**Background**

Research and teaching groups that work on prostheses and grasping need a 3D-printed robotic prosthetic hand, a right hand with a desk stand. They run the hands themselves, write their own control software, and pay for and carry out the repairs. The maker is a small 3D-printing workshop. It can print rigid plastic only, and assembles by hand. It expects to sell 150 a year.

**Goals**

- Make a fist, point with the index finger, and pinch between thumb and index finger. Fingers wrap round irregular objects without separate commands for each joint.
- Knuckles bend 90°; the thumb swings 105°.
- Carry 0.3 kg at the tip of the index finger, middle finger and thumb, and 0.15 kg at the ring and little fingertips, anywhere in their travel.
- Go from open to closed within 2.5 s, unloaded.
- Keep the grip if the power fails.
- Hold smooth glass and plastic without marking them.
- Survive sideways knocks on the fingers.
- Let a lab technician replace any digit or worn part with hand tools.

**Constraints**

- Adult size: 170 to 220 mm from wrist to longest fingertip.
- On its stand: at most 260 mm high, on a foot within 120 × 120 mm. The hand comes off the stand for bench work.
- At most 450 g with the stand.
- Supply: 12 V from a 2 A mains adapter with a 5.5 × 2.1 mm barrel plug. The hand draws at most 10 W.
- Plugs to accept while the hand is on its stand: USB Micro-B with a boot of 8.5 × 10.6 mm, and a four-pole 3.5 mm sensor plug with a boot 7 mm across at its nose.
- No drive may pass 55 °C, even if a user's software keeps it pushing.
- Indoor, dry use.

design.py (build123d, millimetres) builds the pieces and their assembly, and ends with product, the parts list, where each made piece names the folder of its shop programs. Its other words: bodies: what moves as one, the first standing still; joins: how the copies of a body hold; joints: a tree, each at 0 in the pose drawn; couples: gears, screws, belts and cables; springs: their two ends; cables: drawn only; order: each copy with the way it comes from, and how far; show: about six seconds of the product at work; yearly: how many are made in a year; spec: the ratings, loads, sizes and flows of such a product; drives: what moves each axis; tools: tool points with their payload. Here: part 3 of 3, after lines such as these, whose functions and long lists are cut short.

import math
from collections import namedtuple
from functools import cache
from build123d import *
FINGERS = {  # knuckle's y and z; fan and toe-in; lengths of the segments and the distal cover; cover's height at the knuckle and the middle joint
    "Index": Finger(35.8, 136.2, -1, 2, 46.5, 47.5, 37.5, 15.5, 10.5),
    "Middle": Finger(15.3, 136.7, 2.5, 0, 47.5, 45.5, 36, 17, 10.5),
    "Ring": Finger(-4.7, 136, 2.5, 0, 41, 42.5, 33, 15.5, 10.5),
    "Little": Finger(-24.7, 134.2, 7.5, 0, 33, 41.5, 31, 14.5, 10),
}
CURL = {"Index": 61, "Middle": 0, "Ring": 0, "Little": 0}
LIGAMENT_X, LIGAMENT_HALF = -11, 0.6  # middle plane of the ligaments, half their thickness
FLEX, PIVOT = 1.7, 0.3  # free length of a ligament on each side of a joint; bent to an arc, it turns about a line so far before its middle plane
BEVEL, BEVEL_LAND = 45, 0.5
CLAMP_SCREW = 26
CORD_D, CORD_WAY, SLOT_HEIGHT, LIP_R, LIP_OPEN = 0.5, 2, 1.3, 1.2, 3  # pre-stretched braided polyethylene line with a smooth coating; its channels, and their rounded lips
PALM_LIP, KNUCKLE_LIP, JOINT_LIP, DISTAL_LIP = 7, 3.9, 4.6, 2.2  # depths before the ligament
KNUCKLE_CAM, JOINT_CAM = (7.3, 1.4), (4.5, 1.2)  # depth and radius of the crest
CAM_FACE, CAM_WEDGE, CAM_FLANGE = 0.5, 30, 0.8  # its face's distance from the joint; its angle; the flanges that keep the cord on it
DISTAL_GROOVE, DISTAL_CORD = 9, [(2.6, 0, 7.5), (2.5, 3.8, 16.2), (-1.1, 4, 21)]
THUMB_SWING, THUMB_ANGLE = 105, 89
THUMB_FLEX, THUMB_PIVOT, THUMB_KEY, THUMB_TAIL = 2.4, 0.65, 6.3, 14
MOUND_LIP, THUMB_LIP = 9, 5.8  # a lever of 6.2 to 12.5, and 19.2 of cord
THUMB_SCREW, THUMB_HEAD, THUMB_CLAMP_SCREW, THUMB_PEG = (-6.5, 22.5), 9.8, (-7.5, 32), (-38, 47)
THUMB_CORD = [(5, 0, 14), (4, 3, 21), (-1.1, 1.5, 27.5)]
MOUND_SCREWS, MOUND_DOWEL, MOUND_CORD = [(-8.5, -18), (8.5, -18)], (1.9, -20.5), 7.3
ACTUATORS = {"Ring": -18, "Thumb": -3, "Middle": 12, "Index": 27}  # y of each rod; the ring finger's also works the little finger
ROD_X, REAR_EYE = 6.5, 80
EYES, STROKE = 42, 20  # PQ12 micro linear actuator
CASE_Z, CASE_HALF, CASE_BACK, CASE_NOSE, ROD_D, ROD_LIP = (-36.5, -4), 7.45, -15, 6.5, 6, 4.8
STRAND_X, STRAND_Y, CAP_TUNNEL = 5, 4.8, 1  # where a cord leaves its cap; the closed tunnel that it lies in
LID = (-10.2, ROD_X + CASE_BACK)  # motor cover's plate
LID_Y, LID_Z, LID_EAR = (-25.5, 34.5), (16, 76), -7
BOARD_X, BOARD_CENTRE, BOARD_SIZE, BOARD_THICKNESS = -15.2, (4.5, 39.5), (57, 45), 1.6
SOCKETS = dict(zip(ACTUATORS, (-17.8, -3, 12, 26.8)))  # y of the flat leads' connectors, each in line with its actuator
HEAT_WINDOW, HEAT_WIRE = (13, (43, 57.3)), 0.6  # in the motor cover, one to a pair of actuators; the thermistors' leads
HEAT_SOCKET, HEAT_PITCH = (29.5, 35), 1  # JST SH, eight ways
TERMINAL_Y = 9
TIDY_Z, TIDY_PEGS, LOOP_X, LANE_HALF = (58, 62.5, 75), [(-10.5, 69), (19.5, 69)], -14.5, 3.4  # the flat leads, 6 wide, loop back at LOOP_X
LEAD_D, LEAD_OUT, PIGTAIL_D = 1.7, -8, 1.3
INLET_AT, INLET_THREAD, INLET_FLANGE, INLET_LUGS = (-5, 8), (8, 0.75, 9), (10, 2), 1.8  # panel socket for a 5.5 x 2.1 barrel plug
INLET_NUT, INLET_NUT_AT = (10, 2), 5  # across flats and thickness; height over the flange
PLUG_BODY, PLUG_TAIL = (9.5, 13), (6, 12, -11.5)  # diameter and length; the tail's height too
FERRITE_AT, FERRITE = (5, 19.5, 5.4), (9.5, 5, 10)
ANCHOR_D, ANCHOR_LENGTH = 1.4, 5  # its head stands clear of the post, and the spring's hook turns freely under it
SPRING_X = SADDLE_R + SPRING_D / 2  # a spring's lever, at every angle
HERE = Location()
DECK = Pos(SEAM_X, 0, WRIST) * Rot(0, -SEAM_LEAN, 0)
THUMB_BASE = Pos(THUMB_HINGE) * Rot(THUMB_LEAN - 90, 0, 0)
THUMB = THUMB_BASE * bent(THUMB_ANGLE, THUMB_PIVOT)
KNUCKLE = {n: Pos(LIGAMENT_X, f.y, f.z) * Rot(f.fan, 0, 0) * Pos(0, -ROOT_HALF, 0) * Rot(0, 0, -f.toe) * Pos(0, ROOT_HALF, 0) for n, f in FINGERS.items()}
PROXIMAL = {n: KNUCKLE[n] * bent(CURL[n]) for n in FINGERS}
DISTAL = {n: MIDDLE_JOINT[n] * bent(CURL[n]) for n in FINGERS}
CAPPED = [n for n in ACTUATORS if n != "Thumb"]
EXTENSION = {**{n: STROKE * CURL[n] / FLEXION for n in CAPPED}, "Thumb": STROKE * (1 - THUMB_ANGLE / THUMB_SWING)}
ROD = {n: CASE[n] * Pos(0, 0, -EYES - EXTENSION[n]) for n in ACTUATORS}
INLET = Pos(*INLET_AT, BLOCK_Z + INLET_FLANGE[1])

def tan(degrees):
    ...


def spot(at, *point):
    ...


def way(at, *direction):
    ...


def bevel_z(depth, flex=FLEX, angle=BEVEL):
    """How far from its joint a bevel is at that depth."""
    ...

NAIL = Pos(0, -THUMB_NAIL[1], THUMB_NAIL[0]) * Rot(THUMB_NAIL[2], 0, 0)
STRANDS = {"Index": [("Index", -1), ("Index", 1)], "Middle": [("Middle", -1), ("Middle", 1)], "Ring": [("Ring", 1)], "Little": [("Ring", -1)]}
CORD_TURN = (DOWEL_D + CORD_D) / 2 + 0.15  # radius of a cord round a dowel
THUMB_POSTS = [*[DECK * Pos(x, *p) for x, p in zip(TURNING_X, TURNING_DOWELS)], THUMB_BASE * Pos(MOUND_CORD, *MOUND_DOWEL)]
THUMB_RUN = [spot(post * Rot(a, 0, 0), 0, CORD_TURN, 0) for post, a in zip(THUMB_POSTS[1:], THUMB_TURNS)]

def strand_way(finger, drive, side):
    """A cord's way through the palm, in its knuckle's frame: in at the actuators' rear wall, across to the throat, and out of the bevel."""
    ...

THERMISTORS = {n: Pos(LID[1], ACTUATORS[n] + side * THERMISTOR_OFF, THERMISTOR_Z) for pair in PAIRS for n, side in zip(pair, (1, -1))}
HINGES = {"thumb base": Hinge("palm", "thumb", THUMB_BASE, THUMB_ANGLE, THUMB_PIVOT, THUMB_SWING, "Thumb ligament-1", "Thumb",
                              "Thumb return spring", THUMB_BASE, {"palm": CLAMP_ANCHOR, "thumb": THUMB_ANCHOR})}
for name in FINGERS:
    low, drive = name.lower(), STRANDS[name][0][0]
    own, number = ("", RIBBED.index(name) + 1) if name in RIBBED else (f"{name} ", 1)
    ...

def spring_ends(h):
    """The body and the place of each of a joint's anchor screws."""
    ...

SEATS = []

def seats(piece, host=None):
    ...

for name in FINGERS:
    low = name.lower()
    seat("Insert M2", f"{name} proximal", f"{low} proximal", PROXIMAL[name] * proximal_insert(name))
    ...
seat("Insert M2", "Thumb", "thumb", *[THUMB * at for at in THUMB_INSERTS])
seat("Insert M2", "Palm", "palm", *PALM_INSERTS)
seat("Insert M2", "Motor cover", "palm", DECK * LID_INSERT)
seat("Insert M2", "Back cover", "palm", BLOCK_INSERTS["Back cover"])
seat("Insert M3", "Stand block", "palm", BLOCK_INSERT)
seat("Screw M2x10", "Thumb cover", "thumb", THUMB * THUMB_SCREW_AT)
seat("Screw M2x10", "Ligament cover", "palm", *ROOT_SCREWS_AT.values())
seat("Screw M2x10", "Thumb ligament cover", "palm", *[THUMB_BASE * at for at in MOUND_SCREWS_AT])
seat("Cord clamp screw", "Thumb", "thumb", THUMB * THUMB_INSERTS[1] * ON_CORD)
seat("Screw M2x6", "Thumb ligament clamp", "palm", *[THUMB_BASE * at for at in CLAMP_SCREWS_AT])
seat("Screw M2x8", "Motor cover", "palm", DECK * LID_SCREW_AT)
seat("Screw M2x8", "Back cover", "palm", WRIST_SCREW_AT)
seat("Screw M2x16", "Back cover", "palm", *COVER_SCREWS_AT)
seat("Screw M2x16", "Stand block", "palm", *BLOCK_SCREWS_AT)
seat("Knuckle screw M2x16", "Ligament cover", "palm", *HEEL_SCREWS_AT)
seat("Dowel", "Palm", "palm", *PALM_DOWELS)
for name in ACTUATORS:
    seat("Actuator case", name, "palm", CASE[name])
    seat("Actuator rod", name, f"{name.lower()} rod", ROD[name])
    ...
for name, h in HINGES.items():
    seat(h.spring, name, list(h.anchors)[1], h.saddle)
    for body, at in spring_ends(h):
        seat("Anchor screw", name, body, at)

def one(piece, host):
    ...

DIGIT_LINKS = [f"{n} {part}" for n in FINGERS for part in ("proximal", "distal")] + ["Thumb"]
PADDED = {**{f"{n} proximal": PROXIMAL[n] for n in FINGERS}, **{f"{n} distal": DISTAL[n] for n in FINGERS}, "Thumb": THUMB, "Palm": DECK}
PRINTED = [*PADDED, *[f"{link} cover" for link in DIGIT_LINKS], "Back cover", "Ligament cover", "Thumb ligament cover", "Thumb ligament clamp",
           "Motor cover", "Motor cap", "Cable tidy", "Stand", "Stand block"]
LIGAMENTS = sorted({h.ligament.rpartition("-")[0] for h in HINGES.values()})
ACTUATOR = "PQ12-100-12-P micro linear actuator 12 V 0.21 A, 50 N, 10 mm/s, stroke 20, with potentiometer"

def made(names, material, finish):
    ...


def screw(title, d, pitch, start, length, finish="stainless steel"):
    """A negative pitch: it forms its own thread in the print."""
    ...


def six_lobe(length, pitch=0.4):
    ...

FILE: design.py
PIECES = {
    **made(PRINTED, "PLA", "white plastic"),
    **made([f"{link} pad" for link in PADDED], "rubber", "black rubber"),
    **made(LIGAMENTS, "rubber", "black rubber"),
    **made(["Grip band"], "rubber", "black rubber"),
    **made(["Control board"], "FR4", "green"),
    "Sensor jack": {"bought": "jack socket 3.5 mm, four poles, PJ-320D", "finish": "black plastic", "grams": 0.6},
    "Actuator case": {"bought": ACTUATOR, "finish": "black plastic", "grams": 13},
    "Actuator rod": {"bought": ACTUATOR, "finish": "dark grey plastic", "grams": 2},
    "Conical spring": {"bought": "conical compression spring 0.35 x 7/10.2 x 6, 2.5 coils, 0.1 N/mm", "material": "spring steel", "finish": "steel", "grams": 0.1},
    **{h.spring: {"bought": f"extension spring 0.4 x 3.5 x 21, 38 coils, 0.23 N/mm, initial tension 1 N, music wire, as the {h.spring.lower()}", "material": "spring steel", "finish": "steel", "grams": 0.4}
       for h in HINGES.values()},
    "Dowel": {"bought": "ISO2338 3x10"},
    "Cap dowel": {"bought": "ISO2338 3x12"},
    "Thermistor": {"bought": "film NTC thermistor 10 k, B 3435, 3.6 x 8 x 0.5, with two leads", "finish": "#c8781e plastic", "grams": 0.1},
    "Anchor screw": screw("socket cap screw DIN 912 M1.4x5", 1.4, -0.3, 0, 5),
    "Cord clamp screw": screw("slotted pan screw ISO 1580 M2x5", 2, 0.4, 0, 5),
    "Screw M2x6": six_lobe(6, -0.4),
    "Screw M2x8": six_lobe(8),
    "Screw M2x10": six_lobe(10),
    "Screw M2x16": six_lobe(16),
    "Knuckle screw M2x16": six_lobe(16, -0.4),
    "Insert M2": {"bought": "INSERT M2x4"},
    "Insert M3": {"bought": "INSERT M3x4"},
    "Wing screw": screw("wing screw M3x10", 3, 0.5, 0, 10),
    "Power socket": {"bought": "DC panel socket 5.5 x 2.1, M8 with two flats, 12 V 3 A", "finish": "black plastic", "grams": 2,
                     "threads": [{"male": True, "d": INLET_THREAD[0], "pitch": INLET_THREAD[1], "from": [0, 0, 0], "to": [0, 0, INLET_THREAD[2]]}]},
    "Power socket nut": {"bought": "panel nut M8x0.75, 10 across flats, 2 thick", "material": "brass C360", "finish": "nickel", "grams": 0.6,
                         "threads": [{"male": False, "d": INLET_THREAD[0], "pitch": INLET_THREAD[1], "from": [0, 0, 0], "to": [0, 0, INLET_NUT[1]]}]},
    "Power plug": {"bought": "right-angle DC barrel plug 5.5 x 2.1 on the lead of a 12 V 2 A mains adapter", "finish": "black plastic", "grams": 3},
    "Ferrite": {"bought": "ferrite sleeve 9.5 x 5 x 10", "finish": "dark grey", "grams": 2.4},
}

# ================================================================ bodies, joints and joins
BODIES = {"palm": ["Palm-1"], **{link.lower(): [f"{link}-1", f"{link} pad-1", f"{link} cover-1"] for link in DIGIT_LINKS}, **{f"{n.lower()} rod": [] for n in ACTUATORS}}
for s in SEATS:
    BODIES[s.body].append(s.copy)
for h in HINGES.values():
    BODIES[h.on].append(h.ligament)

# A drive counts in the way that closes its digit: the finger rods extend, the thumb's retracts.
CLOSED = {n: STROKE - EXTENSION[n] if n == "Thumb" else EXTENSION[n] for n in ACTUATORS}
DRIVE = {n: f"{n.lower()} drive" for n in ACTUATORS}
JOINTS = [{"name": DRIVE[n], "type": "slide", "on": "palm", "moves": f"{n.lower()} rod", "at": ROD[n].position, "axis": way(DECK, 0, 0, 1 if n == "Thumb" else -1),
           "range": [-CLOSED[n], STROKE - CLOSED[n]]} for n in ACTUATORS]
JOINTS += [{"name": name, "type": "hinge", "on": h.on, "moves": h.moves, "at": spot(h.at, h.pivot, 0, 0), "axis": way(h.at, 0, 1, 0), "range": [-h.angle, h.travel - h.angle],
            "flexes": h.ligament} for name, h in HINGES.items()]

JOINS = [[f"{link} pad-1", f"{link}-1", "overmould"] for link in PADDED]
JOINS += [[s.copy, f"{s.host}-1", "press"] for s in seats("Insert M2") + seats("Insert M3")]  # knurled, and melted in with a hot iron
JOINS += [[s.copy, "Palm-1", "press"] for s in seats("Dowel", "Palm")]  # light, in reamed seats; the covers keep them in
JOINS += [[one("Thermistor", n), one("Actuator case", n), "glue"] for n in ACTUATORS]  # heat-conducting adhesive
JOINS += [[HINGES[f"{n.lower()} knuckle"].ligament, cover, "clamp"] for n in FINGERS for cover in ("Ligament cover-1", f"{n} proximal cover-1")]
# The pressed ribs or pegs only hold a ligament in place until its cover is on; in use the screwed covers clamp it on to them
JOINS += [[HINGES[f"{n.lower()} middle joint"].ligament, f"{n} {segment}-1", "press"] for n in FINGERS for segment in ("proximal", "distal")]
JOINS += [["Thumb ligament-1", piece, "press"] for piece in ("Thumb-1", "Thumb ligament cover-1")]
JOINS += [["Grip band-1", "Stand-1", "press"], ["Sensor jack-1", "Control board-1", "solder"]]
JOINS += [["Power plug-1", "Power socket-1", "press"]]


# ================================================================ cords and leads
def run(*stretches):
    """A cable's points along straight legs, with each corner rounded. A stretch is a body, a frame and the corners in it."""
    corners = [(body, spot(at, *p)) for body, at, points in stretches for p in points]
    points = []
    for (first, a), (second, b) in zip(corners, corners[1:]):
        heading, ease = (b - a).normalized(), min(1.2, (b - a).length / 3)
        points += [[first, a + heading * ease, heading], [second, b - heading * ease, heading]]
    return points


def arc(body, at, radius, angles):
    """A cable's points round the x axis of at; the angle runs from +y toward +z."""
    turn = 1 if angles[-1] > angles[0] else -1
    return [[body, spot(at * Rot(a, 0, 0), 0, radius, 0), way(at * Rot(a, 0, 0), 0, 0, turn)] for a in angles]


def backwards(points):
    return [[body, p, -heading] for body, p, heading in points[::-1]]


def beside(points, offset):
    return [(x, y + offset, z) for x, y, z in points]


def over_lip(depth, z, side, turn, flex=FLEX, angle=BEVEL):
    """A cord's corners round a lip, from inside its slot outward, as far as it turns there."""
    centre = Pos(depth + LIP_R, 0, z + side * (bevel_z(depth, flex, angle) + LIP_R / tan((90 + LIP_OPEN - angle) / 2)))
    return [tuple(spot(centre * Rot(0, -side * a, 0), -LIP_R - CORD_D - 0.1, 0, 0)) for a in ((10, turn - 10) if turn > 45 else (turn / 2,))]


def over_cam(crest, radius, angles):
    """A cord's corners over a cam; an angle runs from the crest toward the fingertip."""
    return [tuple(spot(Pos(crest - radius, 0, CAM_FACE + radius) * Rot(0, -a, 0), radius + CORD_D + 0.1, 0, 0)) for a in angles]


UNDER_CLAMP = -LIGAMENT_HALF - CORD_D / 2


def finger_strand(name, drive, side):
    """From the actuators' rear wall to the clamp screw in a fingertip."""
    low, length, curl = name.lower(), FINGERS[name].proximal, CURL[name]
    offset = 0.28 * side * (len(STRANDS[name]) - 1)
    start, turn, throat, _ = strand_way(name, drive, side)
    knuckle, joint = ([], []) if curl else (over_cam(*KNUCKLE_CAM, (10, 50)), over_cam(*JOINT_CAM, (20,)))  # a bent joint's cord has left its cam
    segment = knuckle + over_lip(KNUCKLE_LIP, 0, 1, 70)[::-1] + over_lip(JOINT_LIP, length, -1, curl / 3)
    tip = [*joint, *over_lip(DISTAL_LIP, 0, 1, 45), (DISTAL_LIP - 0.3, 0.3, DISTAL_GROOVE - 0.5), (DISTAL_LIP + 0.3, 1.2, DISTAL_GROOVE + 1.5), *DISTAL_CORD[1:],
           (UNDER_CLAMP - 0.3, 1.5, CLAMP_SCREW - 0.5)]
    return run(("palm", KNUCKLE[name], [start, turn, *beside([throat], offset)]), (f"{low} proximal", PROXIMAL[name], beside(segment, offset)), (f"{low} distal", DISTAL[name], beside(tip, offset)))


def finger_cord(drive):
    """Down from one clamp, through the cap, and up to the other."""
    first, second = [finger_strand(n, drive, side) for side in (-1, 1) for n in FINGERS if (drive, side) in STRANDS[n]]
    return backwards(first) + arc(f"{drive.lower()} rod", ROD[drive] * Pos(STRAND_X, 0, 0), STRAND_Y + 0.05, (180, 225, 270, 315, 360)) + second


def thumb_cord():
    """From the rod's dowel round both turning dowels and the one in the thumb's base."""
    first, second, third = THUMB_POSTS
    eye = spot(ROD["Thumb"], CORD_TURN, -ROD_D / 2 - 0.8, 0)
    down = (spot(first, 0, -CORD_TURN, 0) - eye).normalized()
    up = (THUMB_RUN[1] - THUMB_RUN[0]).normalized()
    bevel = THUMB_FLEX, THUMB_SWING / 2
    return ([["thumb rod", eye, down], ["palm", spot(first, 0, -CORD_TURN, 0) - down * 3, down]] + arc("palm", first, CORD_TURN, (190, 230, 270)) + arc("palm", second, CORD_TURN, (270, 300))
            + [["palm", THUMB_RUN[0] + up, up], ["palm", THUMB_RUN[1] - up, up]] + arc("palm", third, CORD_TURN, (200, 185))
            + run(("palm", THUMB_BASE, [(MOUND_CORD + 0.2, 0, MOUND_DOWEL[1] + 0.5), *over_lip(MOUND_LIP, 0, -1, 16, *bevel)]),
                  ("thumb", THUMB, [*over_lip(THUMB_LIP, 0, 1, THUMB_ANGLE - 8, *bevel)[::-1], *THUMB_CORD, (UNDER_CLAMP - 0.3, THUMB_CLAMP_SCREW[0] + 0.5, THUMB_CLAMP_SCREW[1] + 1.5)])))


def thumb_strand():
    """The cord's second strand, from the other end of the rod's dowel, so that the rod pulls square."""
    eye, join = spot(ROD["Thumb"], CORD_TURN, ROD_D / 2 + 0.8, 0), spot(THUMB_POSTS[0], CORD_D, -CORD_TURN, 0)
    return [[body, p, (join - eye).normalized()] for body, p in (("thumb rod", eye), ("palm", join))]


def flat_lead(name, way_number):
    """One of the five conductors from an actuator, over the cable tidy, to its connector."""
    y0, y1, x0, x1 = ACTUATORS[name] + way_number, SOCKETS[name] + way_number, LID[1] + 2.5, BOARD_X - BOARD_THICKNESS - 1
    start, end, radius = REAR_EYE + CASE_Z[1], BOARD_CENTRE[1] + BOARD_SIZE[1] / 2 - 1.5, (x0 - LOOP_X) / 2
    ramp = (x1 - LOOP_X, 0, end + 2 - start)
    points = [((x0, y0, start), (0, 0, 1)), ((x0 - radius, y0, start + radius), (-1, 0, 0)), ((LOOP_X, y0, start), ramp), ((x1 + 0.3, y1, end + 3), ramp), ((x1, y1, end), (0, 0, -1))]
    return [["palm", spot(DECK, *p), way(DECK, *heading)] for p, heading in points]


def heat_lead(name, side):
    """One of a thermistor's two leads: out of its window, across the motor cover under the board, and round the board's edge into its socket."""
    x, y, z = THERMISTORS[name].position
    y, over, mouth = y + side * HEAT_PITCH / 2, LID[0] - HEAT_WIRE + 0.1, BOARD_X - BOARD_THICKNESS - 1.5
    lane = HEAT_SOCKET[1] + (2 * list(ACTUATORS).index(name) + 1 - len(ACTUATORS) + side / 2) * HEAT_PITCH
    radius, edge, bend = (over - mouth) / 2, LID_Y[1], 4 * HEAT_WIRE
    points = [((x - HEAT_WIRE / 2 - 0.05, y, z), (0, 0, -1)), ((over, y, HEAT_WINDOW[1][0] + 0.3), (0, 0, -1)), ((over, y, lane + bend), (0, 0, -1)), ((over, y + bend, lane), (0, 1, 0)),
              ((over, edge, lane), (0, 1, 0)), ((over - radius, edge + radius, lane), (-1, 0, 0)), ((mouth, edge, lane), (0, -1, 0)), ((mouth, HEAT_SOCKET[0] + 2, lane), (0, -1, 0))]
    return [["palm", spot(DECK, *p), way(DECK, *heading)] for p, heading in points]


def pigtail(side):
    """From the keyed plug at the board to a lug of the power socket."""
    terminal = spot(DECK, BOARD_X - BOARD_THICKNESS - 2.5, TERMINAL_Y + side, BOARD_CENTRE[1] - BOARD_SIZE[1] / 2 + 1.5)
    return [["palm", terminal, way(DECK, 0, 0, -1)], ["palm", spot(INLET, 0, side * INLET_LUGS, INLET_THREAD[2] + 3), (0.3, 0, -1)]]


def power_core(side):
    """From the plug under the stand through the ferrite, out under the rim, and away to the adapter."""
    (x, y, z), (fx, fy, fz), apart, floor = spot(INLET, PLUG_TAIL[1], 0, PLUG_TAIL[2]), FERRITE_AT, side * (LEAD_D / 2 + 0.02), LEAD_D / 2 + 0.1
    points = [(x, y, z, 1, 0, 0), (x + 8, (y + fy) / 2, (z + fz) / 2, 0, 0.85, -0.5), (fx + FERRITE[2] / 2, fy, fz, -1, 0, 0), (fx - FERRITE[2] / 2, fy, fz, -1, 0, 0),
              (LEAD_OUT, 28, floor + 0.3, 0, 1, -0.15), (LEAD_OUT, 36, floor, 0, 1, 0), (LEAD_OUT, 51, floor, 0, 1, 0), (-19, 70, floor, -0.5, 0.9, 0), (-34, 103, 4.5, -0.4, 0.9, 0.15),
              (-48, 143, 13, -0.3, 0.9, 0.15), (-66, 191, 16, -0.4, 0.9, -0.05), (-93, 236, 7.5, -0.4, 0.9, -0.2), (-108, 282, floor, -0.3, 0.9, 0)]
    return [["palm", (px + apart * hy / math.hypot(hx, hy), py - apart * hx / math.hypot(hx, hy), pz), (hx, hy, hz)] for px, py, pz, hx, hy, hz in points]


# Rails: 12 V, 2 A from a mains adapter by the twin lead to the barrel socket in the stand block, by a pigtail to the keyed socket J1, through a 1.1 A resettable fuse
#   and a reverse diode; 3.3 V, 60 mA from the step-down converter U2 for the controller U1, inertial sensor U7, memory U8, lamps and potentiometers, and 50 mA at most
#   by switch U10 to the sensor jack. At rest the board makes about 0.26 W of heat, and 0.29 W with the sensors.
# Motors: ring and little, thumb, middle, index: bridges U3 to U6, limited to 0.18 A (stall 0.21 A), by conductors 2 and 3 of the flat leads to J4 to J7.
# Heat: a thermistor on each actuator, by two leads to J8, to an analogue input of U1, which from 45 C lets that drive only open;
#   from 49 C comparator U9 shuts that one bridge off until its actuator has cooled.
# Positions: each actuator's potentiometer by conductors 1, 4 and 5 of the same lead, to an analogue input of U1.
# USB J2, with its TVS array U11, and the muscle-sensor jack J3 face the side recesses. There is no brake, fan or stop button: pulling the plug stops the hand,
#   and an unpowered actuator holds about 35 N by the friction of its screw and gears.
CABLES = [{"d": CORD_D, "finish": "black plastic", "through": cord} for cord in [*map(finger_cord, CAPPED), thumb_cord(), thumb_strand()]]
CABLES += [{"d": 0.9, "finish": "#c8781e plastic", "through": flat_lead(n, k)} for n in ACTUATORS for k in range(-2, 3)]
CABLES += [{"d": HEAT_WIRE, "finish": "black rubber", "through": heat_lead(n, side)} for n in ACTUATORS for side in (-1, 1)]
CABLES += [{"d": LEAD_D, "finish": "black rubber", "through": power_core(side)} for side in (-1, 1)]
CABLES += [{"d": PIGTAIL_D, "finish": finish, "through": pigtail(side)} for side, finish in ((-1, "black rubber"), (1, "#c0281e plastic"))]


# ================================================================ order of assembly
BACK, FRONT = (-1, 0, 0), (1, 0, 0)
SOCKET_MOUTH = tan(14)  # slope of a journal's way past its socket's lip
FINGER_SWUNG, THUMB_SWUNG = 20, 15


def put(what, at=HERE, direction=BACK, travel=30):
    return {"put": [what] if isinstance(what, str) else what, "from": way(at, *direction), "travel": travel}


def steer(what, *moves):
    return {"put": [what], "path": list(moves)}


def swung(what, joint, angle, *moves):
    """It is set into its bearing bent further by angle, and swung back on to its ligament's pegs."""
    h = HINGES[joint]
    return {**steer(what, *moves), "turn": {"at": spot(h.at, h.pivot, 0, 0), "axis": way(h.at, 0, 1, 0), "angle": angle}}


def fit(piece, host, travel=20):
    return [put(s.copy, s.at, (0, 0, 1), travel) for s in seats(piece, host)]


def prepared(link):
    """A printed piece with its pad cast on and its inserts set."""
    return [{"put": [f"{link}-1"]}, *([put(f"{link} pad-1", PADDED[link], FRONT)] if link in PADDED else []), *fit("Insert M2", link)]


def group(name, steps):
    return {"group": name, "steps": steps}


def sprung(joint):
    """Both anchor screws are driven unloaded; then the spring is hooked over them."""
    h = HINGES[joint]
    return [*fit("Anchor screw", joint), put(one(h.spring, joint), h.at * Rot(0, h.angle / 2, 0), travel=15)]


def actuator_steps(n):
    steps = [{"put": [one("Actuator case", n), one("Actuator rod", n)]}]
    steps += [put(one(piece, n), DECK, (0, 0, -1), 15) for piece in ("Conical spring", "Motor cap") if n in CAPPED]
    return [group(DRIVE[n], steps + fit("Cap dowel" if n in CAPPED else "Dowel", f"{n} rod") + fit("Dowel", f"{n} case")), put(f"@{DRIVE[n]}", DECK, travel=40)]


def finger_steps(n):
    low = n.lower()
    if CURL[n]:
        tip = swung(f"@{low} tip", f"{low} middle joint", FINGER_SWUNG, way(PROXIMAL[n], 1, 0, SOCKET_MOUTH) * 2.5, way(PROXIMAL[n], *FRONT) * 30)
        finger = swung(f"@{low} finger", f"{low} knuckle", FINGER_SWUNG, way(PROXIMAL[n] * Rot(0, FINGER_SWUNG, 0), -1, 0, SOCKET_MOUTH) * 2.5, way(KNUCKLE[n], 0, 0, 1) * 50)
    else:
        tip = steer(f"@{low} tip", way(PROXIMAL[n], 1, 0, SOCKET_MOUTH) * 7, way(DISTAL[n], 0, 0, 1) * 30)
        finger = steer(f"@{low} finger", way(PROXIMAL[n], -1, 0, SOCKET_MOUTH) * 2.5, way(KNUCKLE[n], -1, 0, 0.6) * 50)
    steps = [*prepared(f"{n} proximal"), put(HINGES[f"{low} knuckle"].ligament, PROXIMAL[n]), put(HINGES[f"{low} middle joint"].ligament, PROXIMAL[n]),
             group(f"{low} tip", prepared(f"{n} distal")), tip, *sprung(f"{low} middle joint")]
    return [group(f"{low} finger", steps), finger]


def closing_steps(n):
    """With the finger on the palm, its cord is threaded, drawn taut with the rod home, and wound twice round its clamp screw; then the covers go on."""
    return [*sprung(f"{n.lower()} knuckle"), *fit("Cord clamp screw", f"{n} distal"),
            steer(f"{n} distal cover-1", way(DISTAL[n], 0, 0, -1) * 1, way(DISTAL[n], *BACK) * 20), *fit("Screw M2x10", f"{n} distal cover"),
            put(f"{n} proximal cover-1", PROXIMAL[n]), *fit("Screw M2x10", f"{n} proximal cover")]


THUMB_STEPS = [{"put": ["Thumb ligament cover-1"]}, put("Thumb ligament-1", THUMB_BASE), put("Thumb ligament clamp-1", THUMB_BASE),
               *fit("Screw M2x6", "Thumb ligament clamp"), group("thumb body", prepared("Thumb")),
               swung("@thumb body", "thumb base", THUMB_SWUNG, way(THUMB_BASE, 1, 0, SOCKET_MOUTH) * 2, way(THUMB_BASE, *FRONT) * 40), *sprung("thumb base")]
BLOCK_STEPS = [{"put": ["Stand block-1"]}, *fit("Insert M3", "Stand block"), put("Power socket-1", HERE, (0, 0, -1), 20), put("Power socket nut-1", HERE, (0, 0, 1), 15)]
PALM_SCREW, COVER_SCREW = fit("Screw M2x16", "Stand block")

ORDER = [
    *prepared("Palm"), *fit("Dowel", "Palm"),
    *[step for n in ACTUATORS for step in actuator_steps(n)],
    *[step for n in FINGERS for step in finger_steps(n)],
    put("Ligament cover-1"), *fit("Screw M2x10", "Ligament cover"), *fit("Knuckle screw M2x16", "Ligament cover"),
    *[step for n in FINGERS for step in closing_steps(n)],
    group("thumb unit", THUMB_STEPS), put("@thumb unit", THUMB_BASE, FRONT, 60), *fit("Screw M2x10", "Thumb ligament cover"),
    *fit("Cord clamp screw", "Thumb"), put("Thumb cover-1", THUMB), *fit("Screw M2x10", "Thumb cover"),
    group("motor lid", prepared("Motor cover")), put("@motor lid", DECK), *fit("Screw M2x8", "Motor cover"), *[put(s.copy, DECK) for s in seats("Thermistor")],
    put("Cable tidy-1", DECK), group("board", [{"put": ["Control board-1"]}, put("Sensor jack-1", DECK, FRONT, 10)]), put("@board", DECK),
    group("block", BLOCK_STEPS), put("@block", HERE, (0, 0, -1)), PALM_SCREW,  # its pigtail is plugged into the board while the back is open
    group("back", prepared("Back cover")), put("@back", travel=45), *fit("Screw M2x16", "Back cover"), *fit("Screw M2x8", "Back cover"), COVER_SCREW,
    group("foot", [{"put": ["Stand-1"]}, put("Grip band-1", HERE, (0, 0, -1))]), put("@foot", HERE, (0, 0, -1), 40),
    put("Wing screw-1", HERE, (0, 0, -1)), put("Power plug-1", HERE, (0, 0, -1)), put("Ferrite-1", HERE, (0, 0, -1)),  # the ferrite comes on the plug's lead
]


def grip(seconds, **closed):
    return {"move": {DRIVE[n]: mm - CLOSED[n] for n, mm in closed.items()}, "seconds": seconds}


TIP_LOAD = 0.3  # kg for each drive, estimated; ring and little fingers share theirs
RATED, STALL, ROD_SPEED = 40, 50, 10  # N at a rod, and mm a second
JOINT_TORQUES = {"middle knuckle": 250, "middle middle joint": 130, "thumb base": 250}  # N mm at mid-travel, after cord friction, bearing, spring and ligament, estimated

product = {
    "name": "Printed tendon hand on its desk stand",
    "yearly": 150,
    "pieces": PIECES,
    "bodies": BODIES,
    "joins": JOINS,
    "joints": JOINTS,
    "couples": [{"follows": name, "drive": DRIVE[h.drive], "ratio": h.travel / STROKE, "cable": True} for name, h in HINGES.items()],
    "drives": [{"joint": DRIVE[n], "by": [one("Actuator case", n), one("Actuator rod", n)], "rated": RATED, "peak": STALL, "speed": ROD_SPEED} for n in ACTUATORS],
    "springs": [{"copy": one(h.spring, name), **{end: [body, spot(at, 0, 0, SPRING_X - ANCHOR_LENGTH)] for end, (body, at) in zip(("from", "to"), spring_ends(h))}} for name, h in HINGES.items()],
    "tools": [*[{"on": f"{n} distal pad-1", "at": spot(DISTAL[n], 10, 0, f.distal - 10.5), "payload_kg": TIP_LOAD * len(STRANDS[n]) / 2} for n, f in FINGERS.items()],
              {"on": "Thumb pad-1", "at": spot(THUMB * NAIL, 10, 0, 0), "payload_kg": TIP_LOAD}],
    "cables": CABLES,
    "order": ORDER,
    "show": [{"light": True, **grip(1.7, Thumb=0, Index=0)},  # open hand
             grip(1.7, Index=17, Middle=17, Ring=17),  # fist
             grip(1.7, Index=0),  # point
             grip(1.7, Middle=0, Ring=0, Index=CLOSED["Index"], Thumb=CLOSED["Thumb"])],  # pinch
    "spec": {"grams": 332 + 60, "volts": 12, "watts": 10,
             "work": [{"drive": DRIVE[HINGES[out].drive], "by": "motor", "out": out, "travel": HINGES[out].travel, "newtons": torque, "rated": RATED}
                      for out, torque in JOINT_TORQUES.items()]},
}
